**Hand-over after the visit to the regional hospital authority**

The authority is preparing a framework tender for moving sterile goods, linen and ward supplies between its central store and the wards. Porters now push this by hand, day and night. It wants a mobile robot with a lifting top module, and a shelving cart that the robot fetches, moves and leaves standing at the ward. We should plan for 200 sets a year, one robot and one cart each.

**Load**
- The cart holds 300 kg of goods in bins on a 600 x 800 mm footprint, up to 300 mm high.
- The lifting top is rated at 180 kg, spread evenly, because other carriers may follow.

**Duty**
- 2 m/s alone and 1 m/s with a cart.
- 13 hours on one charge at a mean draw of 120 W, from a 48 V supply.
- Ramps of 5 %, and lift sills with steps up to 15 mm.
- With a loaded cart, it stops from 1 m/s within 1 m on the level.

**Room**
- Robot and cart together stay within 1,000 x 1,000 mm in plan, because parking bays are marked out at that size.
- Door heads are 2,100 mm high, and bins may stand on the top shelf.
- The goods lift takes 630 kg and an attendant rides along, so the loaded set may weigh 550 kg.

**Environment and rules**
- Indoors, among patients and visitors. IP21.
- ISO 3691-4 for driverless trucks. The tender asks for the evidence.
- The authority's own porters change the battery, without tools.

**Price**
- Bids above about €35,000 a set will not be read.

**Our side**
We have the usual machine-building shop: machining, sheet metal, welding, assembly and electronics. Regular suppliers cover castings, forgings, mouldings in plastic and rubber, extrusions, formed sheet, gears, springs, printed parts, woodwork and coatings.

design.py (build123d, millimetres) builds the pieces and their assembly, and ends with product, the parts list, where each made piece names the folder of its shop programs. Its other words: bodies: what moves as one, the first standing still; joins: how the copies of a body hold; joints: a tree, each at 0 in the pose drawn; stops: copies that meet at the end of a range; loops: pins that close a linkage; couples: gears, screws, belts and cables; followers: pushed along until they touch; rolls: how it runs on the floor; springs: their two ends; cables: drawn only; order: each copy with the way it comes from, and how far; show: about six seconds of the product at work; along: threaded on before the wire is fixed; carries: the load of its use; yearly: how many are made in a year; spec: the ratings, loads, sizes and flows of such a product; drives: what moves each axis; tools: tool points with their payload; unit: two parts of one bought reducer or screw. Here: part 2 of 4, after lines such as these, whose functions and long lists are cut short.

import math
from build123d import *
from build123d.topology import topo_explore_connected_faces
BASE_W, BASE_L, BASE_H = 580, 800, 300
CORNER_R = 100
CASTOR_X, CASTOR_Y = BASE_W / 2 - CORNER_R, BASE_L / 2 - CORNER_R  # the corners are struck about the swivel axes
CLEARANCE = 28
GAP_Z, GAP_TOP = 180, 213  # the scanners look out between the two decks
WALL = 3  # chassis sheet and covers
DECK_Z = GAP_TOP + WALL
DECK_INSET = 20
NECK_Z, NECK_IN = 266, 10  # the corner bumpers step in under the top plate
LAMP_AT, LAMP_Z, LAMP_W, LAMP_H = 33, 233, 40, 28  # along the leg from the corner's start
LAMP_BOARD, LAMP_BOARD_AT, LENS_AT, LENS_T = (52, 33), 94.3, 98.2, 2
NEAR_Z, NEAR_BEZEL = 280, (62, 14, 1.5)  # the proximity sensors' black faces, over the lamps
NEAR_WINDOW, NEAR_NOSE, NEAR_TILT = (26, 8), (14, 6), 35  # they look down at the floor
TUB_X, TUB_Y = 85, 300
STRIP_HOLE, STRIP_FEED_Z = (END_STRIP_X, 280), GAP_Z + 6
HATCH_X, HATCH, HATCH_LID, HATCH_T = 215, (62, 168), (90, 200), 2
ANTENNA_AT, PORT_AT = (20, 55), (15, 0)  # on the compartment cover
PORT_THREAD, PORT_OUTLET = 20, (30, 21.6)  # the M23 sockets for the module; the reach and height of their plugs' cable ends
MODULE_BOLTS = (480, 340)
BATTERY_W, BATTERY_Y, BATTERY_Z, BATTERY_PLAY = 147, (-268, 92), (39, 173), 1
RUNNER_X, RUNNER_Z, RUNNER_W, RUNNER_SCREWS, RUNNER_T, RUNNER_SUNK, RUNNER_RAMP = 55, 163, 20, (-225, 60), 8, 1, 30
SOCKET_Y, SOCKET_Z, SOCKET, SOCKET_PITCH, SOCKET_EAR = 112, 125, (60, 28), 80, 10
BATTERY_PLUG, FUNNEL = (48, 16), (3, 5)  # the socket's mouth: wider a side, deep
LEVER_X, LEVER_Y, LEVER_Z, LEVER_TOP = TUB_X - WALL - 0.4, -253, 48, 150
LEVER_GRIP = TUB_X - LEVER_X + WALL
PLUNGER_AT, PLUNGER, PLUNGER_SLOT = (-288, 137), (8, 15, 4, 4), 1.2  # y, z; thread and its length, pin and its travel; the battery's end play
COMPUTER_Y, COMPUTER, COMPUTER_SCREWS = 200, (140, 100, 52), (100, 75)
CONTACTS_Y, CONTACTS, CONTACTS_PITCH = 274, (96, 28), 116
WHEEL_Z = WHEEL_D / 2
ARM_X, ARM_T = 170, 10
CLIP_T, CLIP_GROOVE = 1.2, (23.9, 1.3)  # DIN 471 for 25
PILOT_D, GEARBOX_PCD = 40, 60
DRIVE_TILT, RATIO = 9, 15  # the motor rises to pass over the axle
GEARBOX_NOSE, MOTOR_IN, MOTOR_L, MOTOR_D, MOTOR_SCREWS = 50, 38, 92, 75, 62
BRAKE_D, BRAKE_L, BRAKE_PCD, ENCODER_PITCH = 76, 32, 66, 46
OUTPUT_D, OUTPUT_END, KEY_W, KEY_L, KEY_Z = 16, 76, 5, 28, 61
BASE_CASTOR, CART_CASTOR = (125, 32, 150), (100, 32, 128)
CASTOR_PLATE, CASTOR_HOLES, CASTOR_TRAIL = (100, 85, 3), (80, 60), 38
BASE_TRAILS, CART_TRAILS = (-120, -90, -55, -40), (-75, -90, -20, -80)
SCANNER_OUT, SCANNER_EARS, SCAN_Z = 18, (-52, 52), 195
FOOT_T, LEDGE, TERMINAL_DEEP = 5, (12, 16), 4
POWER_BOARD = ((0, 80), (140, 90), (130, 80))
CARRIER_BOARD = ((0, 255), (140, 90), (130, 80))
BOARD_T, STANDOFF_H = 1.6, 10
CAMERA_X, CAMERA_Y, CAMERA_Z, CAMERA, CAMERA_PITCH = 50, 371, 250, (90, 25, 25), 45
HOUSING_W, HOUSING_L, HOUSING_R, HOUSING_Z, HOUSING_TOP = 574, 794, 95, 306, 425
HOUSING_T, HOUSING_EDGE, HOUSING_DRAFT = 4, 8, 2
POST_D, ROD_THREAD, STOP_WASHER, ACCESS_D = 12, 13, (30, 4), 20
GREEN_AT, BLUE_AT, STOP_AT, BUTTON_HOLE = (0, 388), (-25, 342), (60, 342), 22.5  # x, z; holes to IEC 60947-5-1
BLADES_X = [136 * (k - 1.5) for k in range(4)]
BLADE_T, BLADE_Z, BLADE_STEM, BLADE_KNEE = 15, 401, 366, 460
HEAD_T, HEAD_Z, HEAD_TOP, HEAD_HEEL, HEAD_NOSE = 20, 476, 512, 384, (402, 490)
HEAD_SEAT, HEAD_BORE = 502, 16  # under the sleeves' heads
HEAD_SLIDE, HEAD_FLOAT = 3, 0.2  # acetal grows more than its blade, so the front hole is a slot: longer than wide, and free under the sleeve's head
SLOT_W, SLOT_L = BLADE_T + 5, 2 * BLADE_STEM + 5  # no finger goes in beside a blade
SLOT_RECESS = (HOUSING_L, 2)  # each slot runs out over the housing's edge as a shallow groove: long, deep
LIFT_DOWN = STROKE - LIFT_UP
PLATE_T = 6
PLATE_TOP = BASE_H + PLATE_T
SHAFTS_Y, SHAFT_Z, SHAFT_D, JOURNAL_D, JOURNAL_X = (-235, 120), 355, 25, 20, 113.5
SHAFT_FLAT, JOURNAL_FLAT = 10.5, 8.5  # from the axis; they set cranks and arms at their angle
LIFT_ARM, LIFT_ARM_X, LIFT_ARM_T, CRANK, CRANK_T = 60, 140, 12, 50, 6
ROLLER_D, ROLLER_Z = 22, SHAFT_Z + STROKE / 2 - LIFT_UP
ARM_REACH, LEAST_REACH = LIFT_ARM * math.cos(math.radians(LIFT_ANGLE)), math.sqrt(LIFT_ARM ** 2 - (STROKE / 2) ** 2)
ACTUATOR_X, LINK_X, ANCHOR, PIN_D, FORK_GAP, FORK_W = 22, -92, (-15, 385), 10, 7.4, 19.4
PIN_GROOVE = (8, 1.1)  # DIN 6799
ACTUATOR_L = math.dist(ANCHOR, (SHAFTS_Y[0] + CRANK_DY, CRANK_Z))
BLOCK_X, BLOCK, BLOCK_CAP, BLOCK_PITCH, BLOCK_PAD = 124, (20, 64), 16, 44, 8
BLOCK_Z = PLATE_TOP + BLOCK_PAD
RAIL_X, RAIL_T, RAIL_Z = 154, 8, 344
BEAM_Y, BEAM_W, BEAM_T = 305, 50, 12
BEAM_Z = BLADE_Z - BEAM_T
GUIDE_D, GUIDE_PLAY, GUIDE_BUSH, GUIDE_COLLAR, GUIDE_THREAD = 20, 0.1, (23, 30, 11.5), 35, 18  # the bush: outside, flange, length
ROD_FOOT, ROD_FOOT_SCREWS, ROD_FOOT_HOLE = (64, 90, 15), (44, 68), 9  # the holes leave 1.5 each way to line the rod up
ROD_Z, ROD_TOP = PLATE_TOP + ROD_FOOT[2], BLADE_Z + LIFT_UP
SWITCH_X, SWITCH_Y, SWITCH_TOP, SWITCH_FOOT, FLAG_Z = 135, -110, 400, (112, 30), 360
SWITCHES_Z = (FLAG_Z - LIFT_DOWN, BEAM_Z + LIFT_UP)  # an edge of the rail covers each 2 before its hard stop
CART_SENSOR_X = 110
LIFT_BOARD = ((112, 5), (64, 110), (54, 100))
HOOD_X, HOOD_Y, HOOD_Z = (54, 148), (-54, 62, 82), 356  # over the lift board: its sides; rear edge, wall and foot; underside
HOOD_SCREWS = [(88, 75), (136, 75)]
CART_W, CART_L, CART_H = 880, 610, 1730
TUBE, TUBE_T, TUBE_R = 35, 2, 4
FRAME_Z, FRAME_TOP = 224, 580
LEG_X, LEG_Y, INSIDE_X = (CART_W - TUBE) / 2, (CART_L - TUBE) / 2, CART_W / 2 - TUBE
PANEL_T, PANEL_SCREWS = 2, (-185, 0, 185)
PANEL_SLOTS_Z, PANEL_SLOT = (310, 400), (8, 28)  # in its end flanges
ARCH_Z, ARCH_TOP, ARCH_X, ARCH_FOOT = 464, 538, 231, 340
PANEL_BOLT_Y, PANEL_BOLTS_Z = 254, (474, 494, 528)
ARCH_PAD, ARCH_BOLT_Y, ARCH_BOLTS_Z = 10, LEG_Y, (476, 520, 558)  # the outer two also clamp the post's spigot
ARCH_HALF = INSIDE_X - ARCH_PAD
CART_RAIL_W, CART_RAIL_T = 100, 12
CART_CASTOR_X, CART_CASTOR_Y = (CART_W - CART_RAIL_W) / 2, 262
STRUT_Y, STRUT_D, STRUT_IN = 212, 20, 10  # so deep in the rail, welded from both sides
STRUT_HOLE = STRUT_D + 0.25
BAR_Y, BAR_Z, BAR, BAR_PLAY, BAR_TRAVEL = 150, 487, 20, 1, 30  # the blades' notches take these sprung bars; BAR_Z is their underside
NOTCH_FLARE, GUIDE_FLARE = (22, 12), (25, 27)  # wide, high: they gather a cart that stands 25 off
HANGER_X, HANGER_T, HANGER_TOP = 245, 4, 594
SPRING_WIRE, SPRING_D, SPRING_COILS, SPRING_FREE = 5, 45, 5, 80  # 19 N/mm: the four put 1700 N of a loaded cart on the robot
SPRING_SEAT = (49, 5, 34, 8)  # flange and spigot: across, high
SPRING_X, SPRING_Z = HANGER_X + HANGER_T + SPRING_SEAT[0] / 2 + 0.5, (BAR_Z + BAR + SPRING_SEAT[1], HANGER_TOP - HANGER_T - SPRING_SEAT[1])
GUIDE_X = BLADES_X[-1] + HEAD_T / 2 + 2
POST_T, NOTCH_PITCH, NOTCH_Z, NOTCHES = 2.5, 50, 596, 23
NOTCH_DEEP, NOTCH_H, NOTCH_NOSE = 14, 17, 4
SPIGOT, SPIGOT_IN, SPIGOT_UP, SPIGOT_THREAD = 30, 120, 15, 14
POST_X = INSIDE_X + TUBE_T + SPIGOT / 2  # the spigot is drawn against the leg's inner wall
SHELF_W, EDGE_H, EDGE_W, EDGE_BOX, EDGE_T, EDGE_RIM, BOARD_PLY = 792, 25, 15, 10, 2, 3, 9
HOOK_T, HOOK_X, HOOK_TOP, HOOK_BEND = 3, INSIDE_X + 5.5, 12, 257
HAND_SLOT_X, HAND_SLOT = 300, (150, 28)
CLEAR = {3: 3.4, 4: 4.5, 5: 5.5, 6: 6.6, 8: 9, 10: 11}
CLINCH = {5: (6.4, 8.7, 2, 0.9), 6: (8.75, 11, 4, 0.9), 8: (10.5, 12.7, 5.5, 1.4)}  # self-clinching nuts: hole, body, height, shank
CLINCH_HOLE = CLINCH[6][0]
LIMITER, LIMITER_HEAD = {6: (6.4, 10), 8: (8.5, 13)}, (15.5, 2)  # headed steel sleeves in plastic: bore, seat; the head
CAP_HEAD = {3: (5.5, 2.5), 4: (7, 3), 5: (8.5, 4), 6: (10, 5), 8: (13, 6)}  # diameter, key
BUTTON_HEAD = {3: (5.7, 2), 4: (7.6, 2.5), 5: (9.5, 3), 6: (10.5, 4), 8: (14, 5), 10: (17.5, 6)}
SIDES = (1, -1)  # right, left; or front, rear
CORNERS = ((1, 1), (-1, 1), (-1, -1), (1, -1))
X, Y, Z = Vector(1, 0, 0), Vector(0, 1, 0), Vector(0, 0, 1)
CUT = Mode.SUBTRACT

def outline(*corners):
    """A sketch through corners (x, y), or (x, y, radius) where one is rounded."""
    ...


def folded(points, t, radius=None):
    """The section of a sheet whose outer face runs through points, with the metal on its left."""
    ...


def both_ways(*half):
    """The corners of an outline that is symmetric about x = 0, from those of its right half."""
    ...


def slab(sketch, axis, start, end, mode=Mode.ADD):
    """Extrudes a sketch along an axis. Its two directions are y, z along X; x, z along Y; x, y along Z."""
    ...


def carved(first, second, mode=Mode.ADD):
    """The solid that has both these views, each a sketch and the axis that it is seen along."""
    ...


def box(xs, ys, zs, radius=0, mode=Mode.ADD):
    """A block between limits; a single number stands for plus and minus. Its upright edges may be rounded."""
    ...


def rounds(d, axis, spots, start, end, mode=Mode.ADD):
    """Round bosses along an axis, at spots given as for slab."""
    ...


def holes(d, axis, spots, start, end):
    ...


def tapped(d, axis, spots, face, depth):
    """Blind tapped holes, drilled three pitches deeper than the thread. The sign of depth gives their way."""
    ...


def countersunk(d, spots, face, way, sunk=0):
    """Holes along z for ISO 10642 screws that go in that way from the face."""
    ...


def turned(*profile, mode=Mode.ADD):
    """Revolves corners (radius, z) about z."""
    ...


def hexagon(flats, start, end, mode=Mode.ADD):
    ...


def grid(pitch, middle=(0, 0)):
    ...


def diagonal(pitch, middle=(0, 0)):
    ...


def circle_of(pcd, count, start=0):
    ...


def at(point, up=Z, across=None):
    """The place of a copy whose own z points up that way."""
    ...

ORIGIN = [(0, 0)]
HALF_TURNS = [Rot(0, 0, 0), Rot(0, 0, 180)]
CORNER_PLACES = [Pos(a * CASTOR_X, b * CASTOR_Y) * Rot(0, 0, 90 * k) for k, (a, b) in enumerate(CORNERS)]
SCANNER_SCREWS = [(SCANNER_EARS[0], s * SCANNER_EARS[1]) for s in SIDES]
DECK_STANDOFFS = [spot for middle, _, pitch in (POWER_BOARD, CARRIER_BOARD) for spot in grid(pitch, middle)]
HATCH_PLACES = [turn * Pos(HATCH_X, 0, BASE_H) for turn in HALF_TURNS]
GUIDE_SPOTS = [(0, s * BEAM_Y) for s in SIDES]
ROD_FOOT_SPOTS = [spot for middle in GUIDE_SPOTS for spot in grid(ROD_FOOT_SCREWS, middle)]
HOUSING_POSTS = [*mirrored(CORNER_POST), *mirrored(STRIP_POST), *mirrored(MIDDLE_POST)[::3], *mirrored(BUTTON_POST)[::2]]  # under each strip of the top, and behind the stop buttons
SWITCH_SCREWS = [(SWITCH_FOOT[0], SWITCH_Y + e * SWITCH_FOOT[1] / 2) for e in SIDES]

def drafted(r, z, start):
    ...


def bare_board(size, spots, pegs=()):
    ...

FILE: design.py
def make_lamp_board():
    return bare_board(LAMP_BOARD, [])


# ---- Top module

def housing_body(inset=0, below=0):
    """The housing's outside, or with an inset the room in it."""
    lean = math.tan(math.radians(HOUSING_DRAFT))
    with BuildPart() as body:
        for z in (HOUSING_Z - below, HOUSING_TOP - inset):
            less = inset / math.cos(math.radians(HOUSING_DRAFT)) + (z - HOUSING_Z) * lean
            with BuildSketch(Plane.XY.offset(z)):
                RectangleRounded(HOUSING_W - 2 * less, HOUSING_L - 2 * less, HOUSING_R - less)
        loft(ruled=True)
        fillet(body.edges().group_by(Axis.Z)[-1], HOUSING_EDGE - inset)
    return body.part


def on_panel(spot):
    """The place of a button on the housing's rear face."""
    lean = math.radians(HOUSING_DRAFT)
    return at((spot[0], (spot[1] - HOUSING_Z) * math.tan(lean) - HOUSING_L / 2, spot[1]), Vector(0, -math.cos(lean), math.sin(lean)), X)


PANEL_DEVICES = [*[turn * on_panel(STOP_AT) for turn in HALF_TURNS], on_panel(BLUE_AT), on_panel(GREEN_AT)]


def blade_slot(x, long=SLOT_L):
    return outline(*[(u, v, 4.2) for u, v in grid((SLOT_W, long), (x, 0))])


def make_housing():
    with BuildPart() as housing:
        add(housing_body())
        add(housing_body(HOUSING_T, 1), mode=CUT)
        for x in BLADES_X:
            slab(blade_slot(x), Z, HOUSING_TOP - 2 * HOUSING_T, HOUSING_TOP, CUT)
            slab(blade_slot(x, SLOT_RECESS[0]), Z, HOUSING_TOP - SLOT_RECESS[1], HOUSING_TOP, CUT)
        holes(CLEAR[5], Z, HOUSING_POSTS, HOUSING_TOP - HOUSING_T - 1, HOUSING_TOP)
        holes(14, Z, [(CART_SENSOR_X, -BAR_Y)], HOUSING_TOP - HOUSING_T - 1, HOUSING_TOP)
        holes(ACCESS_D, Z, grid(MODULE_BOLTS), HOUSING_TOP - HOUSING_T - 1, HOUSING_TOP)  # the module comes off whole
        with Locations(*PANEL_DEVICES):
            Cylinder(BUTTON_HOLE / 2, 3 * HOUSING_T, mode=CUT)
    return housing.part


def make_module_plate():
    x, y, notch = BASE_W / 2 - DECK_INSET, BASE_L / 2 - DECK_INSET / 2, (HATCH_X - HATCH_LID[0] / 2 - 5, HATCH_LID[1] / 2 + 5)
    with BuildPart() as plate:
        slab(outline(*both_ways((x, -y, 80), (x, -notch[1], 5), (notch[0], -notch[1], 10), (*notch, 10), (x, notch[1], 5), (x, y, 80))), Z, 0, PLATE_T)
        for a, b in CORNERS:  # windows save weight
            box(sorted((a * 50, a * 215)), sorted((b * 285, b * 350)), (0, PLATE_T), 20, CUT)
        box((-140, -15), (-180, 65), (0, PLATE_T), 20, CUT)
        holes(CLEAR[8], Z, grid(MODULE_BOLTS), 0, PLATE_T)
        countersunk(5, HOUSING_POSTS, 0, 1)
        for d, spots in ((6, ROD_FOOT_SPOTS), (5, SWITCH_SCREWS + HOOD_SCREWS), (3, grid(LIFT_BOARD[2], LIFT_BOARD[0]))):
            holes(d, Z, spots, 0, PLATE_T)
    return plate.part


def make_anchor_rib():
    """Takes the actuator's thrust into the plate."""
    (y, z), low, t, end = ANCHOR, PLATE_TOP + 20, CRANK_T / 2, BEAM_Y - ROD_FOOT[1] / 2 - 5
    with BuildPart() as rib:
        slab(outline((-end, PLATE_TOP), (end, PLATE_TOP), (end, low, 10), (y + 95, low, 20), (y + 8, z + 12, 12), (y - 12, z + 12, 12), (y - 12, low + 25, 10), (SHAFTS_Y[0] + 55, low + 25, 20), (SHAFTS_Y[0] + 25, low, 20), (-end, low, 10)), X, -t, t)
        holes(PIN_D + 2, X, [ANCHOR], -t, t)
    return rib.part


def make_lift_shaft():
    r, journal, end = SHAFT_D / 2, JOURNAL_D / 2 - 0.05, LIFT_ARM_X + LIFT_ARM_T
    half = [(r, JOURNAL_X - 0.5), (r - 0.5, JOURNAL_X), (journal, JOURNAL_X), (journal, end - 1), (journal - 1, end), (0, end)]
    with BuildPart() as shaft:
        turned(*[(x, -z) for x, z in half[::-1]], *half)
        box((SHAFT_FLAT, r), r, (-JOURNAL_X, ACTUATOR_X + CRANK_T / 2), mode=CUT)
        for s in SIDES:
            box((JOURNAL_FLAT, r), r, sorted((s * LIFT_ARM_X, s * end)), mode=CUT)
    return shaft.part


def flatted_hole(d, flat):
    """The outline of a hole with a flat so far along x."""
    with BuildSketch() as sketch:
        Circle(d / 2)
        split(bisect_by=Plane.YZ.offset(flat), keep=Keep.BOTTOM)
    return sketch.sketch


def lever(long, hub, eye):
    """The outline of a lever along x, round a hub and an eye of these radii."""
    sine = (hub - eye) / long
    cosine = math.sqrt(1 - sine * sine)
    a, b = (hub * sine, hub * cosine), (long + eye * sine, eye * cosine)
    with BuildSketch() as sketch:
        with BuildLine():
            Line(a, b)
            ThreePointArc(b, (long + eye, 0), (b[0], -b[1]))
            Line((b[0], -b[1]), (a[0], -a[1]))
            ThreePointArc((a[0], -a[1]), (-hub, 0), a)
        make_face()
    return sketch.sketch


def make_lift_arm():
    t = LIFT_ARM_T / 2
    with BuildPart() as arm:
        slab(lever(LIFT_ARM, 20, 14), Z, -t, t)
        slab(flatted_hole(JOURNAL_D + 0.2, JOURNAL_FLAT + 0.1), Z, -t, t, CUT)
        holes(10, Z, [(LIFT_ARM, 0)], -t, t)
    return arm.part


def make_crank():
    t = CRANK_T / 2
    with BuildPart() as crank:
        slab(lever(CRANK, 21, 12), Z, -t, t)
        slab(Rot(0, 0, -90) * flatted_hole(SHAFT_D + 0.3, SHAFT_FLAT + 0.1), Z, -t, t, CUT)
        holes(PIN_D + 2, Z, [(CRANK, 0)], -t, t)
    return crank.part


def make_tie_link():
    long, t = SHAFTS_Y[1] - SHAFTS_Y[0], (FORK_W - FORK_GAP) / 4
    with BuildPart() as link:
        slab(lever(long, 11, 11), Z, -t, t)
        holes(PIN_D, Z, [(0, 0), (long, 0)], -t, t)
    return link.part


def headed_pin(grip):
    """Origin: the middle of what it passes through."""
    r, w, groove = PIN_D / 2 - 0.02, grip / 2, PIN_GROOVE[0] / 2
    clip = w + 0.1 + PIN_GROOVE[1]
    with BuildPart() as pin:
        turned((0, -w - 3), (6.5, -w - 3), (7, -w - 2.5), (7, -w), (r, -w), (r, w + 0.1), (groove, w + 0.1), (groove, clip), (r, clip), (r, clip + 1.2), (r - 0.5, clip + 1.9), (0, clip + 1.9))
    return pin.part


def make_link_pin():
    return headed_pin(FORK_W)


def make_lever_pin():
    return headed_pin(LEVER_GRIP)


def bearing_half(high):
    """Half of a split plain bearing, from the shaft's axis down."""
    with BuildPart() as half:
        box(BLOCK[0] / 2, BLOCK[1] / 2, (-high, 0))
        holes(JOURNAL_D, X, ORIGIN, -BLOCK[0], BLOCK[0])
        holes(LIMITER[6][1], Z, [(0, s * BLOCK_PITCH / 2) for s in SIDES], -high, 0)
    return half.part


def make_bearing_pad():
    with BuildPart() as pad:
        box(BLOCK[0] / 2 + 2, BLOCK[1] / 2 + 2, (0, BLOCK_PAD), 3)
        holes(6, Z, [(0, s * BLOCK_PITCH / 2) for s in SIDES], 0, BLOCK_PAD)
    return pad.part


def make_bearing_block():
    return bearing_half(SHAFT_Z - BLOCK_Z)


def make_bearing_cap():
    return bearing_half(BLOCK_CAP)


def make_carriage_rail():
    """The rollers of the lift arms run in its two slots; its middle bridges the cables from the base."""
    end, t, r = BEAM_Y + BEAM_W / 2 - 6, RAIL_T / 2, ROLLER_D / 2 + 0.15
    with BuildPart() as rail:
        slab(outline(*both_ways((22, RAIL_Z + 22, 15), (60, RAIL_Z, 20), (end - 90, RAIL_Z, 20), (end, BEAM_Z - 20, 5), (end, BEAM_Z), (88, BEAM_Z, 20), (52, BEAM_Z + 12, 20))), X, -t, t)
        slab(outline(*[(y, z, 6) for y, z in grid((40, 40), (SWITCH_Y, FLAG_Z - 20))]), X, -t, t, CUT)  # the lower end switch looks through here
        for y in SHAFTS_Y:
            slab(outline(*[(u, z, r) for u, z in grid((2 * r + 12, 2 * r), (y + (LEAST_REACH + LIFT_ARM) / 2, ROLLER_Z - 0.15))]), X, -t, t, CUT)
    return rail.part


def make_carriage_beam():
    with BuildPart() as beam:
        box(BLADES_X[-1] + 14, BEAM_W / 2, (0, BEAM_T), 6)
        holes(GUIDE_BUSH[0], Z, ORIGIN, 0, BEAM_T)
        holes(8, Z, [(x, 0) for x in BLADES_X], 0, BEAM_T)
    return beam.part


def make_guide_rod():
    """Its collar is the carriage's lower stop, and stands broad on the foot."""
    r, collar, top = (GUIDE_D - GUIDE_PLAY) / 2, BEAM_Z - (GUIDE_BUSH[0] - GUIDE_D) / 2 - LIFT_DOWN - ROD_Z, ROD_TOP - ROD_Z
    with BuildPart() as rod:
        turned((0, 0), (GUIDE_COLLAR / 2, 0), (GUIDE_COLLAR / 2, collar), (r, collar), (r, top - 1), (r - 1, top), (0, top))
        tapped(10, Z, ORIGIN, 0, GUIDE_THREAD)
        tapped(5, Z, ORIGIN, top, -ROD_THREAD)
    return rod.part


def make_rod_foot():
    """It is screwed down last, with the carriage on the rods."""
    with BuildPart() as foot:
        box(ROD_FOOT[0] / 2, ROD_FOOT[1] / 2, (0, ROD_FOOT[2]), 8)
        holes(ROD_FOOT_HOLE, Z, grid(ROD_FOOT_SCREWS), 0, ROD_FOOT[2])
        countersunk(10, ORIGIN, 0, 1, 0.3)
    return foot.part


def make_stop_washer():
    with BuildPart() as washer:
        rounds(STOP_WASHER[0], Z, ORIGIN, 0, STOP_WASHER[1])
        countersunk(5, ORIGIN, STOP_WASHER[1], -1)
    return washer.part


def make_housing_post():
    high = HOUSING_TOP - HOUSING_T - PLATE_TOP
    with BuildPart() as post:
        rounds(POST_D, Z, ORIGIN, 0, high)
        tapped(5, Z, ORIGIN, 0, ROD_THREAD)
        tapped(5, Z, ORIGIN, high, -ROD_THREAD)
    return post.part


def make_switch_bracket():
    """Holds the two end switches toward the carriage's rail, and the cart sensor upright."""
    inner, rear, front = CART_SENSOR_X - 14, -BAR_Y - 13, SWITCH_Y + 24
    with BuildPart() as bracket:
        slab(folded([(inner, PLATE_TOP), (SWITCH_X, PLATE_TOP), (SWITCH_X, SWITCH_TOP), (inner, SWITCH_TOP)], WALL), Y, rear, front)
        box((inner, SWITCH_X), (16 - BAR_Y, front), (SWITCH_TOP - 8, SWITCH_TOP), mode=CUT)
        box((SWITCH_X - WALL, SWITCH_X), (20 - BAR_Y, front), (SWITCH_TOP - 8, SWITCHES_Z[1] + 12))
        holes(CLEAR[5], Z, SWITCH_SCREWS, PLATE_TOP, PLATE_TOP + WALL)
        holes(12, X, [(SWITCH_Y, z) for z in SWITCHES_Z], SWITCH_X - WALL, SWITCH_X)
        holes(12, Z, [(CART_SENSOR_X, -BAR_Y)], SWITCH_TOP - WALL, SWITCH_TOP)
    return bracket.part


def make_board_hood():
    """Keeps drips from the blades' slots off the lift board. The actuator's cable passes beside its wall."""
    rear, wall, foot = HOOD_Y
    with BuildPart() as hood:
        slab(folded([(rear, HOOD_Z), (wall, HOOD_Z), (wall, PLATE_TOP), (foot, PLATE_TOP)], WALL), X, *HOOD_X)
        box((HOOD_X[0] - 1, HOOD_X[0] + 16), (wall - 1, foot + 1), (PLATE_TOP - 1, HOOD_Z - WALL), mode=CUT)
        holes(CLEAR[5], Z, HOOD_SCREWS, PLATE_TOP, PLATE_TOP + WALL)
    return hood.part


def make_lift_blade():
    """Between its feet it clears the lift shafts."""
    t, foot = BLADE_T / 2, BEAM_Y - BEAM_W / 2
    with BuildPart() as blade:
        slab(outline(*both_ways((foot - 12, BLADE_Z + 4), (foot - 2, BLADE_Z), (BLADE_STEM, BLADE_Z), (BLADE_STEM, BLADE_KNEE, 10), (HEAD_HEEL, HEAD_Z - 2), (HEAD_HEEL, HEAD_Z))), X, -t, t)
        holes(CLEAR[8], Z, GUIDE_SPOTS, BLADE_Z, HEAD_Z)
    return blade.part


def make_blade_head():
    """Its two notches draw the cart's bars in by their flares and tow them by upright flanks. The bars' springs keep them on the notches' floors."""
    t, (nose, chin), w = HEAD_T / 2, HEAD_NOSE, BAR / 2 + BAR_PLAY
    notch = both_ways((w + NOTCH_FLARE[0], HEAD_TOP, 3), (w, HEAD_TOP - NOTCH_FLARE[1], 4), (w, BAR_Z, 4.2))
    sliding, fixed = GUIDE_SPOTS
    with BuildPart() as head:
        slab(outline(*both_ways((HEAD_HEEL, HEAD_Z), (nose, chin, 6), (nose, HEAD_TOP, 5), *[(BAR_Y + y, z, r) for y, z, r in notch])), X, -t, t)
        for d, floor in ((LIMITER[8][1], HEAD_Z), (HEAD_BORE, HEAD_SEAT)):
            holes(d, Z, [fixed], floor, HEAD_TOP)
            with BuildSketch(Plane.XY.offset(HEAD_TOP)):
                with Locations(sliding):
                    SlotCenterToCenter(HEAD_SLIDE, d, rotation=90)
            extrude(amount=floor - HEAD_FLOAT - HEAD_TOP, mode=CUT)
    return head.part


# ---- Cart

def square_tube(size, axis, start, end):
    for inset, mode in ((0, Mode.ADD), (TUBE_T, CUT)):
        slab(outline(*[(x, y, TUBE_R - inset) for x, y in grid((size - 2 * inset,) * 2)]), axis, start, end, mode)


def make_cart_leg():
    """Open at the top: the socket of a post."""
    with BuildPart() as leg:
        square_tube(TUBE, Z, 0, FRAME_TOP - FRAME_Z)
        holes(CLEAR[8], X, [(0, z - FRAME_Z) for z in ARCH_BOLTS_Z[::2]], -TUBE, 0)
    return leg.part


def side_tube(struts):
    half = CART_L / 2 - TUBE
    with BuildPart() as tube:
        square_tube(TUBE, Y, -half, half)
        holes(3.4, Z, [(0, y) for y in PANEL_SCREWS], 0, TUBE)  # pilots for tapping screws
        if struts:
            holes(STRUT_HOLE, Z, [(0, s * STRUT_Y) for s in SIDES], -TUBE, TUBE)
    return tube.part


def make_cart_top_tube():
    return side_tube(struts=False)


def make_cart_bottom_tube():
    return side_tube(struts=True)


def make_cart_strut():
    """Only these four cross the plane of the robot's scanners."""
    with BuildPart() as strut:
        rounds(STRUT_D, Z, ORIGIN, 0, FRAME_Z + TUBE - CART_CASTOR[2] - CART_RAIL_T + STRUT_IN)
    return strut.part


def make_cart_rail():
    with BuildPart() as rail:
        box(CART_RAIL_W / 2, CART_L / 2, (0, CART_RAIL_T), 5)
        holes(CLEAR[8], Z, [spot for s in SIDES for spot in grid(CASTOR_HOLES, (0, s * CART_CASTOR_Y))], 0, CART_RAIL_T)
        holes(STRUT_HOLE, Z, [(LEG_X - CART_CASTOR_X, s * STRUT_Y) for s in SIDES], 0, CART_RAIL_T)
    return rail.part


def make_cart_panel():
    """A shallow pan, flanged outward against tubes and legs."""
    low, high, half, edge, relief = FRAME_Z + TUBE, FRAME_TOP - TUBE, CART_L / 2 - TUBE - 1, CART_W / 2 - TUBE_R - 2, 2 * PANEL_T + 2
    with BuildPart() as panel:
        slab(folded([(edge, high), (INSIDE_X, high), (INSIDE_X, low), (edge, low)], PANEL_T), Y, relief - half, half - relief)
        slab(folded([(edge, half), (INSIDE_X, half), (INSIDE_X, -half), (edge, -half)], PANEL_T), Z, low + relief, high - relief)
        holes(CLEAR[4], Z, [(LEG_X, y) for y in PANEL_SCREWS], low, high)
        holes(CLEAR[6], X, [(s * PANEL_BOLT_Y, z) for s in SIDES for z in PANEL_BOLTS_Z], INSIDE_X, INSIDE_X + PANEL_T)
        for z in PANEL_SLOTS_Z:
            slab(outline(*[(x, v, PANEL_SLOT[0] / 2) for x, v in grid(PANEL_SLOT, (LEG_X, z))]), Y, -half, half, CUT)
    return panel.part


def make_arch_pad():
    """Welded to leg and top tube, it takes the bolts of the arch and of the panel."""
    t = ARCH_PAD / 2
    with BuildPart() as pad:
        slab(outline(*[(y, z, 3) for y, z in ((PANEL_BOLT_Y - 10, ARCH_Z), (CART_L / 2, ARCH_Z), (CART_L / 2, FRAME_TOP - TUBE_R), (PANEL_BOLT_Y - 10, FRAME_TOP - TUBE_R))]), X, -t, t)
        holes(8, X, [(ARCH_BOLT_Y, ARCH_BOLTS_Z[1])], -t, t)
        holes(CLEAR[8], X, [(ARCH_BOLT_Y, z) for z in ARCH_BOLTS_Z[::2]], -t, t)
        holes(6, X, [(PANEL_BOLT_Y, z) for z in PANEL_BOLTS_Z], -t, t)
    return pad.part


def make_cart_arch():
    """Joins the two sides over the robot."""
    face, back, web = CART_L / 2, ARCH_BOLT_Y - 18, ARCH_HALF - 4 * WALL
    with BuildPart() as arch:
        slab(folded([(ARCH_HALF, back), (ARCH_HALF, face), (-ARCH_HALF, face), (-ARCH_HALF, back)], WALL), Z, ARCH_Z, FRAME_TOP - 2 * WALL - 1)
        slab(folded([(face, ARCH_Z), (face, FRAME_TOP), (face - 28, FRAME_TOP)], WALL), X, -web, web)
        slab(outline(*both_ways((ARCH_FOOT + 20, ARCH_Z - 1), (ARCH_FOOT + 20, ARCH_Z), (ARCH_FOOT, ARCH_Z, 15), (ARCH_X, ARCH_TOP, 15))), Y, face - WALL, face, CUT)
        holes(CLEAR[8], X, [(ARCH_BOLT_Y, z) for z in ARCH_BOLTS_Z], -ARCH_HALF, ARCH_HALF)
    return arch.part


def make_guide_web():
    """Its flared edge centres the cart on the outer blade"""
    half, knee = CART_L / 2 - WALL, BAR_Z + GUIDE_FLARE[1]
    with BuildPart() as web:
        slab(folded([(GUIDE_X, FRAME_TOP - 10), (GUIDE_X, knee), (GUIDE_X + GUIDE_FLARE[0], BAR_Z)], WALL), Y, -half, half)
        for s in SIDES:
            slab(outline((s * half, ARCH_TOP), (s * (half - 55), knee + 8), (s * (half - 55), BAR_Z - 1), (s * half, BAR_Z - 1)), X, GUIDE_X - 1, HANGER_X, CUT)
            slab(outline(*[(y, z, 3) for y, z in grid((BAR + 4, 2 * (BAR + BAR_TRAVEL + 2)), (s * BAR_Y, BAR_Z))]), X, GUIDE_X - 1, HANGER_X, CUT)
    return web.part


def make_bar_hanger():
    """The draw bars slide in its two slots, and their springs bear on its flange"""
    half, flange, low = CART_L / 2 - WALL, BAR_Y + 50, BAR_Z - 8
    with BuildPart() as hanger:
        slab(folded([(SPRING_X + 20, HANGER_TOP), (HANGER_X, HANGER_TOP), (HANGER_X, low)], HANGER_T), Y, -flange, flange)
        for s in SIDES:
            slab(outline((s * flange, low), (s * half, ARCH_TOP - 4), (s * half, FRAME_TOP - 10), (s * flange, FRAME_TOP - 10)), X, HANGER_X, HANGER_X + HANGER_T)
            slab(outline(*[(y, z, 2) for y, z in grid((BAR + 0.8, BAR + BAR_TRAVEL), (s * BAR_Y, BAR_Z + (BAR + BAR_TRAVEL) / 2))]), X, HANGER_X, HANGER_X + HANGER_T, CUT)
        holes(CLEAR[6], Z, [(SPRING_X, s * BAR_Y) for s in SIDES], HANGER_TOP - HANGER_T, HANGER_TOP)
    return hanger.part


def make_draw_bar():
    with BuildPart() as bar:
        square_tube(BAR, X, -SPRING_X - 20, SPRING_X + 20)
        holes(CLEAR[6], Z, [(s * SPRING_X, 0) for s in SIDES], -BAR, BAR)
    return bar.part


def make_spring_seat():
    """On a bar, its flange also keeps the bar between the hangers."""
    flange, thick, spigot, high = SPRING_SEAT
    with BuildPart() as seat:
        turned((0, 0), (flange / 2 - 3, 0), (flange / 2, 3), (flange / 2, thick), (spigot / 2, thick), (spigot / 2, thick + high - 2), (spigot / 2 - 2, thick + high), (0, thick + high))
        holes(6, Z, ORIGIN, 0, thick + high)
    return seat.part


def make_bar_spring():
    with BuildPart() as spring:
        rounds(SPRING_D, Z, ORIGIN, 0, SPRING_Z[1] - SPRING_Z[0])
        holes(SPRING_D - 2 * SPRING_WIRE, Z, ORIGIN, 0, SPRING_Z[1] - SPRING_Z[0])
    return spring.part


def make_post():
    """A channel open toward the shelves. A hook drops behind the nose of a notch; lifted, it slides to the notch's back, which frees the shelf's other end."""
    half, tip = TUBE / 2, -TUBE / 2
    seat = (HOOK_X - POST_X - HOOK_T - 0.5, HOOK_X - POST_X + 0.5)
    notch = outline((tip - 1, NOTCH_NOSE), (seat[0], NOTCH_NOSE), (seat[0], 0), (seat[1], 0), (seat[1], NOTCH_NOSE), (tip + NOTCH_DEEP, NOTCH_NOSE, 2), (tip + NOTCH_DEEP, NOTCH_H, 2), (tip - 1, NOTCH_H))
    with BuildPart() as post:
        slab(folded([(tip, -half), (half, -half), (half, half), (tip, half)], POST_T), Z, 0, CART_H - FRAME_TOP)
        with BuildSketch(Plane.XZ):
            with Locations(*[(0, NOTCH_Z - FRAME_TOP + NOTCH_PITCH * k) for k in range(NOTCHES)]):
                add(notch)
        extrude(amount=TUBE, both=True, mode=CUT)
    return post.part


def make_post_spigot():
    with BuildPart() as spigot:
        box(SPIGOT / 2, SPIGOT / 2, (-SPIGOT_IN, SPIGOT_UP), POST_T)
        tapped(8, X, [(0, z - FRAME_TOP) for z in ARCH_BOLTS_Z[::2]], -SPIGOT / 2, SPIGOT_THREAD)
    return spigot.part


EDGE_SECTION = [(0, 0), (0, EDGE_H), (-EDGE_RIM, EDGE_H), (-EDGE_RIM, EDGE_BOX), (-EDGE_W, EDGE_BOX), (-EDGE_W, 0)]
EDGE_VOID = [(-EDGE_RIM, EDGE_T), (-EDGE_RIM, EDGE_BOX - EDGE_T), (EDGE_T - EDGE_W, EDGE_BOX - EDGE_T), (EDGE_T - EDGE_W, EDGE_T)]
SHORT_SECTION = [(0, 0), (0, EDGE_BOX), (-EDGE_W, EDGE_BOX), (-EDGE_W, 0)]  # no rim: a 600 x 800 load to ISO 3394 reaches over it


def shelf_edge(long, section):
    """An extrusion along x, mitred: a box under the board, with or without a rim. Origin: the middle of its outer lower edge."""
    half = long / 2
    with BuildPart() as edge:
        slab(outline(*section), X, -half, half)
        slab(outline(*EDGE_VOID), X, -half, half, CUT)
        slab(outline(*both_ways((half - EDGE_W - 1, -EDGE_W - 1), (half + 1, 1))), Z, 0, EDGE_H, Mode.INTERSECT)
    return edge.part


def make_shelf_long_edge():
    return shelf_edge(SHELF_W, EDGE_SECTION)


def make_shelf_short_edge():
    return shelf_edge(CART_L, SHORT_SECTION)


def make_shelf_hook():
    """Its upright is the tray's end rim. Each tongue lies in the notches of a post, with a tooth between the post's flanges."""
    half, x = CART_L / 2, (HOOK_X - HOOK_T, HOOK_X)
    inner, outer, root = half - TUBE + POST_T + 0.5, half - POST_T - 0.5, 2 * HOOK_T + 1
    tongue = [(HOOK_BEND, root), (HOOK_BEND + 3, root), (HOOK_BEND + 3, 0), (half, 0), (half, HOOK_TOP), (outer, HOOK_TOP), (outer, EDGE_H, 2), (inner, EDGE_H, 2), (inner, HOOK_TOP),
              (half - TUBE - 1, HOOK_TOP), (half - TUBE - 1, EDGE_H, 2), (HOOK_BEND, EDGE_H)]
    with BuildPart() as hook:
        slab(folded([(SHELF_W / 2, 0), (HOOK_X, 0), (HOOK_X, EDGE_H)], HOOK_T), Y, -HOOK_BEND, HOOK_BEND)
        for s in SIDES:
            slab(outline(*[(s * c[0], *c[1:]) for c in tongue]), X, *x)
    return hook.part

def make_shelf_board():
    with BuildPart() as board:
        box(SHELF_W / 2 - 1, CART_L / 2 - EDGE_RIM - 1, (0, BOARD_PLY), 3)
        with BuildSketch():
            with Locations(*[(s * HAND_SLOT_X, 0) for s in SIDES]):
                SlotOverall(*HAND_SLOT, rotation=90)
        extrude(amount=BOARD_PLY, mode=CUT)
    return board.part


# ---- Bought parts

def shank(d, length):
    return [(d / 2, 0), (d / 2, 0.1 * d - length), (0.4 * d, -length), (0, -length)]


def cap_screw(d, length):
    head, key = CAP_HEAD[d]
    with BuildPart() as screw:
        turned((0, d), (head / 2 - 0.1 * d, d), (head / 2, 0.9 * d), (head / 2, 0), *shank(d, length))
        hexagon(key, 0.45 * d, d, CUT)
    return screw.part


def button_screw(d, length):
    head, key = BUTTON_HEAD[d]
    with BuildPart() as screw:
        turned((0, 0.55 * d), (0.35 * d, 0.55 * d), (0.42 * head, 0.27 * d), (head / 2, 0.08 * d), (head / 2, 0), *shank(d, length))
        hexagon(key, 0.15 * d, d, CUT)
    return screw.part


def flanged_screw(length):
    with BuildPart() as screw:
        turned((0, 3.3), (2.2, 3.3), (4, 2.4), (5, 1.2), (6.8, 1), (6.8, 0), *shank(6, length))
        hexagon(4, 0.9, 4, CUT)
    return screw.part


def clinch_nut(d):
    """Origin: the sheet's far face."""
    hole, body, high, deep = CLINCH[d]
    with BuildPart() as nut:
        turned((d / 2, -deep), (hole / 2, -deep), (hole / 2, 0), (body / 2, 0), (body / 2, high), (d / 2, high))
    return nut.part


def countersunk_screw(d, length):
    with BuildPart() as screw:
        turned((0, 0), (1.12 * d, 0), (d / 2, -0.62 * d), *shank(d, length)[1:])
        hexagon(BUTTON_HEAD[d][1], -0.4 * d, 0, CUT)
    return screw.part


def castor_bolt(length, washer=0):
    """M8, with or without a captive washer."""
    with BuildPart() as bolt:
        hexagon(13, washer, washer + 5.3)
        turned((0, 0), *shank(8, length - washer))
        if washer:
            rounds(13, Z, ORIGIN, 0, washer)
    return bolt.part


def hexagon_nut(d, flats, high, collar=0):
    with BuildPart() as nut:
        hexagon(flats, 0, high)
        if collar:
            rounds(flats - 0.8, Z, ORIGIN, high, high + collar)
        holes(d, Z, ORIGIN, 0, high + collar)
    return nut.part


def make_tapping_screw():
    with BuildPart() as screw:
        turned((0, 3.5), (2.6, 3.5), (4, 2), (4, 0), (2.1, 0), (2.1, -6.1), (0.4, -9.5), (0, -9.5))
        box(2, 0.4, (1.5, 3.5), mode=CUT)
        box(0.4, 2, (1.5, 3.5), mode=CUT)
    return screw.part


def make_cover_button():
    """A ball latch: its pin catches behind the wall until the button in its head is pressed."""
    neck, pin = CLINCH_HOLE / 2, CLINCH_HOLE / 2 - 0.125
    with BuildPart() as button:
        turned((0, 5), (4.5, 5), (4.5, 4), (8, 4), (9, 3), (9, 0), (neck, 0), (neck, -WALL), (pin, -WALL), (pin, -10), (pin - 1.5, -12), (0, -12))
    return button.part


def make_standoff():
    with BuildPart() as standoff:
        hexagon(5.5, 0, STANDOFF_H)
        rounds(3, Z, ORIGIN, -4, 0)
        holes(3, Z, ORIGIN, STANDOFF_H - 6, STANDOFF_H)
    return standoff.part


def ring(inside, outside, start, end):
    with BuildPart() as part:
        rounds(outside, Z, ORIGIN, start, end)
        holes(inside, Z, ORIGIN, start, end)
    return part.part


def flanged_bush(inside, outside, flange, long):
    """Origin: the flange's underside."""
    t = (outside - inside) / 2
    with BuildPart() as bush:
        turned((inside / 2, t), (flange / 2, t), (flange / 2, 0), (outside / 2, 0), (outside / 2, t - long), (inside / 2, t - long))
    return bush.part


def make_circlip():
    r = CLIP_GROOVE[0] / 2
    with BuildPart() as clip:
        rounds(2 * r + 4.4, Z, [(0, 0.8)], 0, CLIP_T)
        box(5.5, (-r - 4.4, -r + 2), (0, CLIP_T), 2)
        holes(2 * r, Z, ORIGIN, 0, CLIP_T)
        box(1, (-r - 5, 0), (0, CLIP_T), mode=CUT)
        holes(2, Z, [(s * 3.2, -r - 2) for s in SIDES], 0, CLIP_T)
    return clip.part


def make_pin_clip():
    with BuildPart() as clip:
        rounds(16, Z, ORIGIN, 0, 1)
        holes(8, Z, ORIGIN, 0, 1)
        box((0, 8), 3.3, (0, 1), mode=CUT)
    return clip.part


def make_key():
    with BuildPart() as key:
        slab(outline(*[(y, z, KEY_W / 2) for y, z in grid((KEY_W, KEY_L), (0, KEY_Z))]), X, OUTPUT_D / 2 - 3, OUTPUT_D / 2 + 2)
    return key.part


def grommet(hole, bore, t):
    r, lip = hole / 2, hole / 2 + 1.5
    with BuildPart() as rubber:
        turned((bore / 2, -2), (lip, -2), (lip, 0), (r, 0), (r, t), (lip, t), (lip, t + 2), (bore / 2, t + 2))
    return rubber.part


def limiter(d, long):
    bore, r, (head, t) = LIMITER[d][0] / 2, LIMITER[d][1] / 2 - 0.05, LIMITER_HEAD
    with BuildPart() as tube:
        turned((bore, 0), (r, 0), (r, long), (head / 2, long), (head / 2, long + t), (bore, long + t))
    return tube.part


def make_castor_plate():
    """The top plate seats on z = 0; the upper race and the king pin hang under it."""
    t = CASTOR_PLATE[2]
    with BuildPart() as plate:
        box(CASTOR_PLATE[0] / 2, CASTOR_PLATE[1] / 2, (-t, 0), 7.5)
        holes(CLEAR[8], Z, grid(CASTOR_HOLES), -t, 0)
        turned((0, -t), (23, -t), (29.5, -7.5), (6, -7.5), (6, -15.7), (9, -15.7), (6, -18.7), (0, -18.7))
    return plate.part


def castor_fork(d, _, high):
    """The wheel trails at -x."""
    axle = (-CASTOR_TRAIL, d / 2 - high)
    with BuildPart() as fork:
        slab(folded([(24.5, axle[1] - 14), (24.5, -13), (-24.5, -13), (-24.5, axle[1] - 14)], 2.5, 4), X, -60, 40)
        slab(outline((32, -12), (-32, -12), (axle[0] - 15, axle[1] - 13, 12), (axle[0] + 9, axle[1] - 13, 12), (32, -25)), Y, -30, 30, Mode.INTERSECT)
        turned((0, -13), (32, -13), (29.5, -7.7), (0, -7.7))
        holes(12.2, Z, ORIGIN, -20, 0)
        rounds(10, Y, [axle], -24.5, 24.5)
        for s in SIDES:
            slab(outline(*[(axle[0] + x, axle[1] + z) for x, z in circle_of(18.5, 6)]), Y, s * 24.5, s * 31)
    return fork.part


def castor_wheel(d, wide, _):
    """About its own axle, along z."""
    r, w = d / 2, wide / 2
    half = [(r, w, 6), (0.76 * r, w), (0.76 * r, w - 1), (0.66 * r, w - 1), (0.62 * r, w - 9), (13, w - 9), (11, 21.8), (5.1, 21.8)]
    with BuildPart() as wheel:
        turned(*[(c[0], -c[1], *c[2:]) for c in half[::-1]], *half)
    return wheel.part


def make_gearbox_housing():
    """Origin: the mounting face; the output runs along z, the motor stands off along x."""
    with BuildPart() as housing:
        slab(outline((-42, -42, 30), (GEARBOX_NOSE, -42), (GEARBOX_NOSE, 42), (-42, 42, 30)), Z, -2 * MOTOR_IN, 0)
        rounds(PILOT_D - 0.04, Z, ORIGIN, 0, 2.5)
        holes(70, Z, ORIGIN, 8 - 2 * MOTOR_IN, -14)
        holes(OUTPUT_D + 0.1, Z, ORIGIN, -20, 3)
        holes(23.7, X, [(0, -MOTOR_IN)], 0, GEARBOX_NOSE)
        holes(50, X, [(0, -MOTOR_IN)], GEARBOX_NOSE - 3, GEARBOX_NOSE)
        holes(6, Z, circle_of(GEARBOX_PCD, 4, 45), -12, 0)
        holes(5, X, grid((MOTOR_SCREWS,) * 2, (0, -MOTOR_IN)), GEARBOX_NOSE - 11, GEARBOX_NOSE)
    return housing.part


def make_gearbox_output():
    with BuildPart() as shaft:
        end = ARM_T + OUTPUT_END
        turned((0, 8.1 - 2 * MOTOR_IN), (10, 8.1 - 2 * MOTOR_IN), (10, -26), (33, -26), (33, -16), (14, -16), (14, -14.1), (OUTPUT_D / 2, -14.1), (OUTPUT_D / 2, end - 1), (OUTPUT_D / 2 - 1, end), (0, end))
        with Locations((0, 0, ARM_T)):
            add(make_key(), mode=CUT)
    return shaft.part


def make_gearbox_input():
    """Origin: the motor's face, with z along the motor."""
    with BuildPart() as pinion:
        turned((0, -36), (8, -36), (11.8, -17), (11.8, -3.5), (6.02, -3.5), (6.02, -22), (0, -22))
        box((5.02, 6.5), 4, (-22, -3.5))
    return pinion.part


def make_motor_stator():
    r = MOTOR_D / 2
    with BuildPart() as stator:
        box(r, r, (0, 8), 3)
        turned((0, -2.5), (24.98, -2.5), (24.98, 0), (r - 1, 0), (r - 1, MOTOR_L - 12), (r, MOTOR_L - 12), (r, MOTOR_L), (0, MOTOR_L))
        holes(43, Z, ORIGIN, 12, MOTOR_L - 14)
        holes(12.1, Z, ORIGIN, -3, MOTOR_L)
        holes(CLEAR[5], Z, grid((MOTOR_SCREWS,) * 2), 0, 8)
        holes(4, Z, circle_of(BRAKE_PCD, 3, 90), MOTOR_L - 10, MOTOR_L)
    return stator.part


def make_motor_rotor():
    with BuildPart() as rotor:
        turned((0, -22), (6, -22), (6, 12.1), (10, 12.1), (10, 15), (21, 15), (21, MOTOR_L - 17), (10, MOTOR_L - 17), (10, MOTOR_L - 14.1), (6, MOTOR_L - 14.1), (6, MOTOR_L - 1), (5, MOTOR_L - 1),
               (5, MOTOR_L + BRAKE_L + 9), (0, MOTOR_L + BRAKE_L + 9))
        box((5, 7), 4, (-22, -3.4), mode=CUT)  # flats for the pinion and the brake's hub
        box((4, 6), 4, (MOTOR_L, MOTOR_L + BRAKE_L + 9), mode=CUT)
    return rotor.part


def make_brake_body():
    """Coil, springs and armature, on three sleeves. Origin: the motor's rear face."""
    with BuildPart() as body:
        turned((9.5, 5.7), (BRAKE_D / 2 - 0.5, 5.7), (BRAKE_D / 2 - 0.5, 9.6), (BRAKE_D / 2 - 0.6, 9.6), (BRAKE_D / 2 - 0.6, BRAKE_L), (9.5, BRAKE_L))
        rounds(7, Z, circle_of(BRAKE_PCD, 3, 90), 0, 6)
        holes(4.3, Z, circle_of(BRAKE_PCD, 3, 90), 0, BRAKE_L)
        holes(3, Z, circle_of(ENCODER_PITCH, 2), BRAKE_L - 8, BRAKE_L)
    return body.part


def make_brake_disc():
    with BuildPart() as disc:
        turned((5.02, 0.1), (28.5, 0.1), (28.5, 5.6), (9, 5.6), (9, 14), (5.02, 14))
        box((4.02, 5.5), 4, (0.1, 14))
    return disc.part


def make_encoder_body():
    with BuildPart() as body:
        rounds(38, Z, ORIGIN, 0, 14)
        box(ENCODER_PITCH / 2 + 4, 5, (0, 2), 3)
        holes(32, Z, ORIGIN, 0, 12)
        holes(CLEAR[3], Z, circle_of(ENCODER_PITCH, 2), 0, 2)
    return body.part


def make_encoder_disc():
    with BuildPart() as disc:
        turned((4.99, 1), (8, 1), (8, 7), (15, 7), (15, 8), (4.99, 8))
    return disc.part


def make_battery():
    """Its plug stands out at the front, its grip is sunk in at the rear, with a lip for the fingers."""
    with BuildPart() as battery:
        slab(outline(*[(x, z, 8) for x, z in grid((BATTERY_W, BATTERY_Z[1] - BATTERY_Z[0]), (0, sum(BATTERY_Z) / 2))]), Y, *BATTERY_Y)
        slab(outline(*[(BATTERY_Y[0] + y, z) for y, z in ((0, 70), (30, 70), (30, 120), (5, 120), (5, 100), (0, 100))]), X, -50, 50, CUT)
        box(BATTERY_PLUG[0] / 2, (BATTERY_Y[1], SOCKET_Y - BATTERY_PLAY), (SOCKET_Z - BATTERY_PLUG[1] / 2, SOCKET_Z + BATTERY_PLUG[1] / 2))
    return battery.part


def make_battery_socket():
    """A funnel leads the plug into its floating insert. Origin: the front face of its plate."""
    pocket = lambda half: outline(*both_ways((half + 0.1 + FUNNEL[0], -16), (half + 0.1, FUNNEL[1] - 16), (half + 0.1, -WALL)))
    with BuildPart() as socket:
        box(SOCKET[0] / 2, (-16, 18), SOCKET[1] / 2)
        box(SOCKET_PITCH / 2 + 6, (0, FOOT_T), SOCKET[1] / 2)
        carved((pocket(BATTERY_PLUG[0] / 2), Z), (Rot(0, 0, -90) * pocket(BATTERY_PLUG[1] / 2), X), CUT)
        holes(CLEAR[3], Y, [(s * SOCKET_PITCH / 2, 0) for s in SIDES], 0, FOOT_T)
    return socket.part


def make_plunger_body():
    """Origin: the underside of its hexagon."""
    with BuildPart() as body:
        rounds(PLUNGER[0], Z, ORIGIN, -PLUNGER[1], 0)
        hexagon(10, 0, 5)
        holes(PLUNGER[2] + 0.06, Z, ORIGIN, -PLUNGER[1], 5)
    return body.part


def make_plunger_pin():
    r, tip = PLUNGER[2] / 2, -PLUNGER[1] - PLUNGER[3]
    with BuildPart() as pin:
        turned((0, tip), (r - 0.3, tip), (r, tip + 0.3), (r, 5.3), (5.5, 5.3), (5.5, 10), (9, 15), (9, 20, 2), (0, 22.3))
    return pin.part


def make_charging_contacts():
    """Two brass pads in a moulded block, which looks down through the tub's floor."""
    with BuildPart() as block:
        box(CONTACTS[0] / 2, CONTACTS[1] / 2, (-WALL, 0), 3)
        box(CONTACTS_PITCH / 2 + 7, CONTACTS[1] / 2, (0, 12), 3)
        for s in SIDES:
            box(sorted((s * 8, s * (CONTACTS[0] / 2 - 4))), CONTACTS[1] / 2 - 3, (-WALL - 2, -WALL))
        holes(4, Z, [(s * CONTACTS_PITCH / 2, 0) for s in SIDES], 0, 8)
    return block.part


def fins(size, count):
    for k in range(count):
        x = size[0] * ((k + 1) / (count + 1) - 0.5)
        box((x - 2.5, x + 2.5), size[1] / 2, (size[2] - 7, size[2]), mode=CUT)


def make_computer():
    with BuildPart() as computer:
        box(COMPUTER[0] / 2, COMPUTER[1] / 2, (0, COMPUTER[2]), 4)
        fins(COMPUTER, 12)
        box(COMPUTER[0] / 2, (-COMPUTER[1] / 2, 25 - COMPUTER[1] / 2), (COMPUTER[2] - LEDGE[1], COMPUTER[2]), mode=CUT)  # its sockets
        holes(4, Z, grid(COMPUTER_SCREWS), 0, 8)
    return computer.part


def terminal_row(unit, end):
    _, size, _, count = unit
    return [((size[0] - 14) * (k / (count - 1) - 0.5), end * (size[1] - LEDGE[0]) / 2) for k in range(count)]


def boxed_unit(unit, grooves=0):
    """A case on a foot plate, with a row of terminals on a ledge at each end."""
    _, size, pitch, _ = unit
    with BuildPart() as case:
        box(size[0] / 2, size[1] / 2, (0, size[2]), 3)
        box(max(size[0], pitch[0] + 12) / 2, max(size[1], pitch[1] + 12) / 2, (0, FOOT_T), 3)
        holes(CLEAR[3], Z, diagonal(pitch), 0, FOOT_T)
        fins(size, grooves)
        for s in SIDES:
            box(size[0] / 2, sorted((s * (size[1] / 2 - LEDGE[0]), s * size[1] / 2)), (size[2] - LEDGE[1], size[2]), mode=CUT)
            holes(6, Z, terminal_row(unit, s), size[2] - LEDGE[1] - TERMINAL_DEEP, size[2])
    return case.part


def make_scanner():
    """Hung head down through the deck; it looks out along +x and 137 degrees to each side."""
    with BuildPart() as scanner:
        slab(outline((-66, -44, 4), (44, -44, 44), (44, 44, 44), (-66, 44, 4)), Z, 0, 50)
        box((SCANNER_EARS[0] - 8, SCANNER_EARS[0] + 8), SCANNER_EARS[1] + 7, (0, FOOT_T), 4)
        holes(CLEAR[5], Z, SCANNER_SCREWS, 0, FOOT_T)
    return scanner.part


def make_scanner_window():
    with BuildPart() as window:
        turned((0, 0), (38, 0), (38, -5), (32, SCAN_Z - DECK_Z - 11, 3), (0, SCAN_Z - DECK_Z - 11))
    return window.part


def make_camera():
    with BuildPart() as camera:
        slab(outline(*[(x, z, 12) for x, z in grid((CAMERA[0], CAMERA[2]))]), Y, 0, CAMERA[1])
        holes(9, Y, [(x, 0) for x in (-30, -10, 20)], CAMERA[1] - 1, CAMERA[1])
        holes(3, Y, [(s * CAMERA_PITCH / 2, 0) for s in SIDES], 0, 6)
    return camera.part


def make_proximity_sensor():
    """Its optics look out of the slanted face of its nose. Origin: the back of its bezel."""
    half, face = NEAR_NOSE[1] / 2, NEAR_BEZEL[2]
    with BuildPart() as sensor:
        box(NEAR_WINDOW[0] / 2, NEAR_WINDOW[1] / 2, (-8, 0), 1)
        box(NEAR_BEZEL[0] / 2, NEAR_BEZEL[1] / 2, (0, face), 3)
        slab(outline((-half, face), (half, face), (half, face + 2 * half * math.tan(math.radians(NEAR_TILT)))), X, -NEAR_NOSE[0] / 2, NEAR_NOSE[0] / 2)
    return sensor.part


def status_light(long, bush=False):
    """An LED strip in its diffuser, along y. A moulded bush may take its lead through the wall behind it."""
    with BuildPart() as strip:
        slab(outline((0, 0), (12, 0), (12, 9, 6), (0, 9)), Y, -long / 2, long / 2)
        if bush:
            rounds(4.8, X, [(0, STRIP_FEED_Z - GAP_Z)], -WALL - 2, 0)
    return strip.part


def make_antenna():
    with BuildPart() as antenna:
        turned((0, -8), (3.175, -8), (3.175, HATCH_T), (5, HATCH_T), (5, 16), (4, 52, 3), (0, 52))
    return antenna.part


def make_antenna_nut():
    with BuildPart() as nut:
        hexagon(10, -2.5, 0)
        holes(6.35, Z, ORIGIN, -2.5, 0)
    return nut.part


def make_module_socket():
    """Origin: the underside of its cover."""
    with BuildPart() as socket:
        turned((0, -10), (PORT_THREAD / 2, -10), (PORT_THREAD / 2, HATCH_T), (13, HATCH_T), (13, HATCH_T + 3), (11.5, HATCH_T + 3), (11.5, 16), (0, 16))
    return socket.part


def make_socket_nut():
    with BuildPart() as nut:
        hexagon(24, -4, 0)
        holes(PORT_THREAD, Z, ORIGIN, -4, 0)
    return nut.part


def make_module_plug():
    """Its coupling nut screws onto the socket; its cables leave toward -y."""
    with BuildPart() as body:
        turned((11.5, HATCH_T + 4), (13.5, HATCH_T + 4), (13.5, 14), (12.5, 14), (12.5, 33, 4), (0, 33), (0, 16), (11.5, 16))
        rounds(15, Y, [(0, PORT_OUTLET[1])], -PORT_OUTLET[0], -11.6)
        rounds(10, Y, [(0, PORT_OUTLET[1])], -12, 0)
    return body.part


def make_access_plug():
    """Its four legs snap behind the wall. Origin: the housing's top."""
    r, barb, tip = ACCESS_D / 2, -HOUSING_T - 0.1, -HOUSING_T - 3
    with BuildPart() as body:
        turned((0, 1.2), (r + 1.2, 1.2), (r + 2, 0), (r - 0.05, 0), (r - 0.05, barb), (r + 0.4, barb), (r - 0.6, tip), (r - 1, tip), (r - 1, 0), (0, 0))
        box(r + 1, 4, (tip, 0), mode=CUT)
        box(4, r + 1, (tip, 0), mode=CUT)
    return body.part


def actuator_eye(z, way, deep):
    """A forked eye round a pin along x, open that way."""
    slab(outline(*[(y, z + way * u, r) for y, u, r in ((-11, -deep - 4, 0), (11, -deep - 4, 0), (11, 11, 11), (-11, 11, 11))]), X, -FORK_W / 2, FORK_W / 2)
    box(FORK_GAP / 2, 12, sorted((z - way * deep, z + way * 12)), mode=CUT)
    holes(PIN_D, X, [(0, z)], -FORK_W, FORK_W)


def make_actuator_housing():
    """Origin: the rear pin. The rod runs along z, the motor lies beside the tube."""
    with BuildPart() as housing:
        actuator_eye(0, -1, 15)
        box((-70, 24), 24, (18, 60), 24)
        rounds(34, Z, ORIGIN, 60, 150)
        rounds(37, Z, ORIGIN, 150, 162)
        rounds(42, Z, [(-46, 0)], 60, 148)
        holes(20.2, Z, ORIGIN, 62, 162)
    return housing.part


def make_actuator_rod():
    with BuildPart() as rod:
        rounds(20, Z, ORIGIN, ACTUATOR_L - 130, ACTUATOR_L - 30)
        actuator_eye(ACTUATOR_L, 1, 26)
    return rod.part


def make_cam_follower():
    with BuildPart() as follower:
        turned((0, 13), (ROLLER_D / 2 - 0.5, 13), (ROLLER_D / 2, 12.5), (ROLLER_D / 2, 1), (8, 1), (8, 0), *shank(10, 23))
        hexagon(5, 8, 13, CUT)
    return follower.part


def make_barrel_sensor():
    """Origin: its face. The lock nut lies against the bracket."""
    with BuildPart() as sensor:
        rounds(12, Z, ORIGIN, -45, 0)
        hexagon(17, -24, -20)
    return sensor.part


def panel_device(collar, deep, block):
    """Collar, M22 barrel and contact block of a device for a 22 hole. Origin: the panel's face."""
    with BuildPart() as body:
        rounds(collar[0], Z, ORIGIN, 0, collar[1])
        rounds(22, Z, ORIGIN, -deep, 0)
        box(block, block, (-deep, -16), 2)
    return body.part


def make_panel_nut():
    return ring(22, 29, -HOUSING_T - 6, -HOUSING_T)


def make_stop_head():
    with BuildPart() as head:
        turned((0, 8), (9, 8), (9, 17), (15, 19), (15, 28, 4), (0, 31))
    return head.part


def make_button_cap():
    with BuildPart() as cap:
        turned((0, 8), (11.5, 8), (11.5, 12, 1.5), (0, 12))
    return cap.part


def make_release_handle():
    with BuildPart() as handle:
        rounds(23, Z, ORIGIN, 8, 11)
        box(3.5, 11, (11, 26), 3)
    return handle.part


def make_mode_lock():
    """Its key is drawn out."""
    with BuildPart() as lock:
        rounds(18, Z, ORIGIN, 8, 12)
        box(4, 1, (9, 12), mode=CUT)
    return lock.part


def make_green_lens():
    with BuildPart() as lens:
        turned((0, 8), (18, 8), (18, 32, 14), (0, 32))
    return lens.part


# ---- Where the copies stand

DRIVE_WAY = Vector(0, math.cos(math.radians(DRIVE_TILT)), math.sin(math.radians(DRIVE_TILT)))
GEARBOXES = [at((s * ARM_X, 0, WHEEL_Z), X * s, DRIVE_WAY) for s in SIDES]
WHEELS = [place * Pos(0, 0, ARM_T) for place in GEARBOXES]
MOTORS = [place * at((GEARBOX_NOSE, 0, -MOTOR_IN), X, Y) for place in GEARBOXES]
BRAKES = [place * Pos(0, 0, MOTOR_L) for place in MOTORS]
ENCODERS = [place * Pos(0, 0, BRAKE_L) for place in BRAKES]
BASE_CASTORS = [Pos(a * CASTOR_X, b * CASTOR_Y, BASE_CASTOR[2]) for a, b in CORNERS]
CART_CASTORS = [Pos(a * CART_CASTOR_X, b * CART_CASTOR_Y, CART_CASTOR[2]) for a, b in CORNERS]
BASE_FORKS = [place * Rot(0, 0, trail + 180) for place, trail in zip(BASE_CASTORS, BASE_TRAILS)]
CART_FORKS = [place * Rot(0, 0, trail + 180) for place, trail in zip(CART_CASTORS, CART_TRAILS)]
BASE_AXLES = [place * at((-CASTOR_TRAIL, 0, BASE_CASTOR[0] / 2 - BASE_CASTOR[2]), Y) for place in BASE_FORKS]
CART_AXLES = [place * at((-CASTOR_TRAIL, 0, CART_CASTOR[0] / 2 - CART_CASTOR[2]), Y) for place in CART_FORKS]
LAMPS = [corner * leg for corner in CORNER_PLACES for leg in (at((-LAMP_AT, 0, LAMP_Z), Y, -X), at((0, -LAMP_AT, LAMP_Z), X, Y))]  # z looks outward
NEAR_SENSORS = [place * Pos(0, NEAR_Z - LAMP_Z, drafted(CORNER_R - NECK_IN, NEAR_Z, NECK_Z + 5)[0]) * Rot(-1, 0, 0) for place in LAMPS]
BOARDS = [Pos(*POWER_BOARD[0], DECK_Z + STANDOFF_H), Pos(*CARRIER_BOARD[0], DECK_Z + STANDOFF_H), Pos(*LIFT_BOARD[0], PLATE_TOP + STANDOFF_H)]
STANDOFFS = [*[(*spot, DECK_Z) for spot in DECK_STANDOFFS], *[(*spot, PLATE_TOP) for spot in grid(LIFT_BOARD[2], LIFT_BOARD[0])]]
RUNNERS = [*[Pos(s * RUNNER_X, 0, CLEARANCE + WALL) for s in SIDES], *[at((s * (TUB_X - WALL), 0, RUNNER_Z), X * -s, Z * s) for s in SIDES]]
LEVER_PINS = [at((s * (TUB_X - LEVER_GRIP / 2), LEVER_Y, LEVER_Z), X * -s, Y) for s in SIDES]
PLUNGER_PLACE = at((LEVER_X - PLUNGER[1], *PLUNGER_AT), -X)
ANTENNAS = [place * Pos(*ANTENNA_AT) for place in HATCH_PLACES]
ARM_WAY = Vector(0, ARM_REACH, ROLLER_Z - SHAFT_Z)
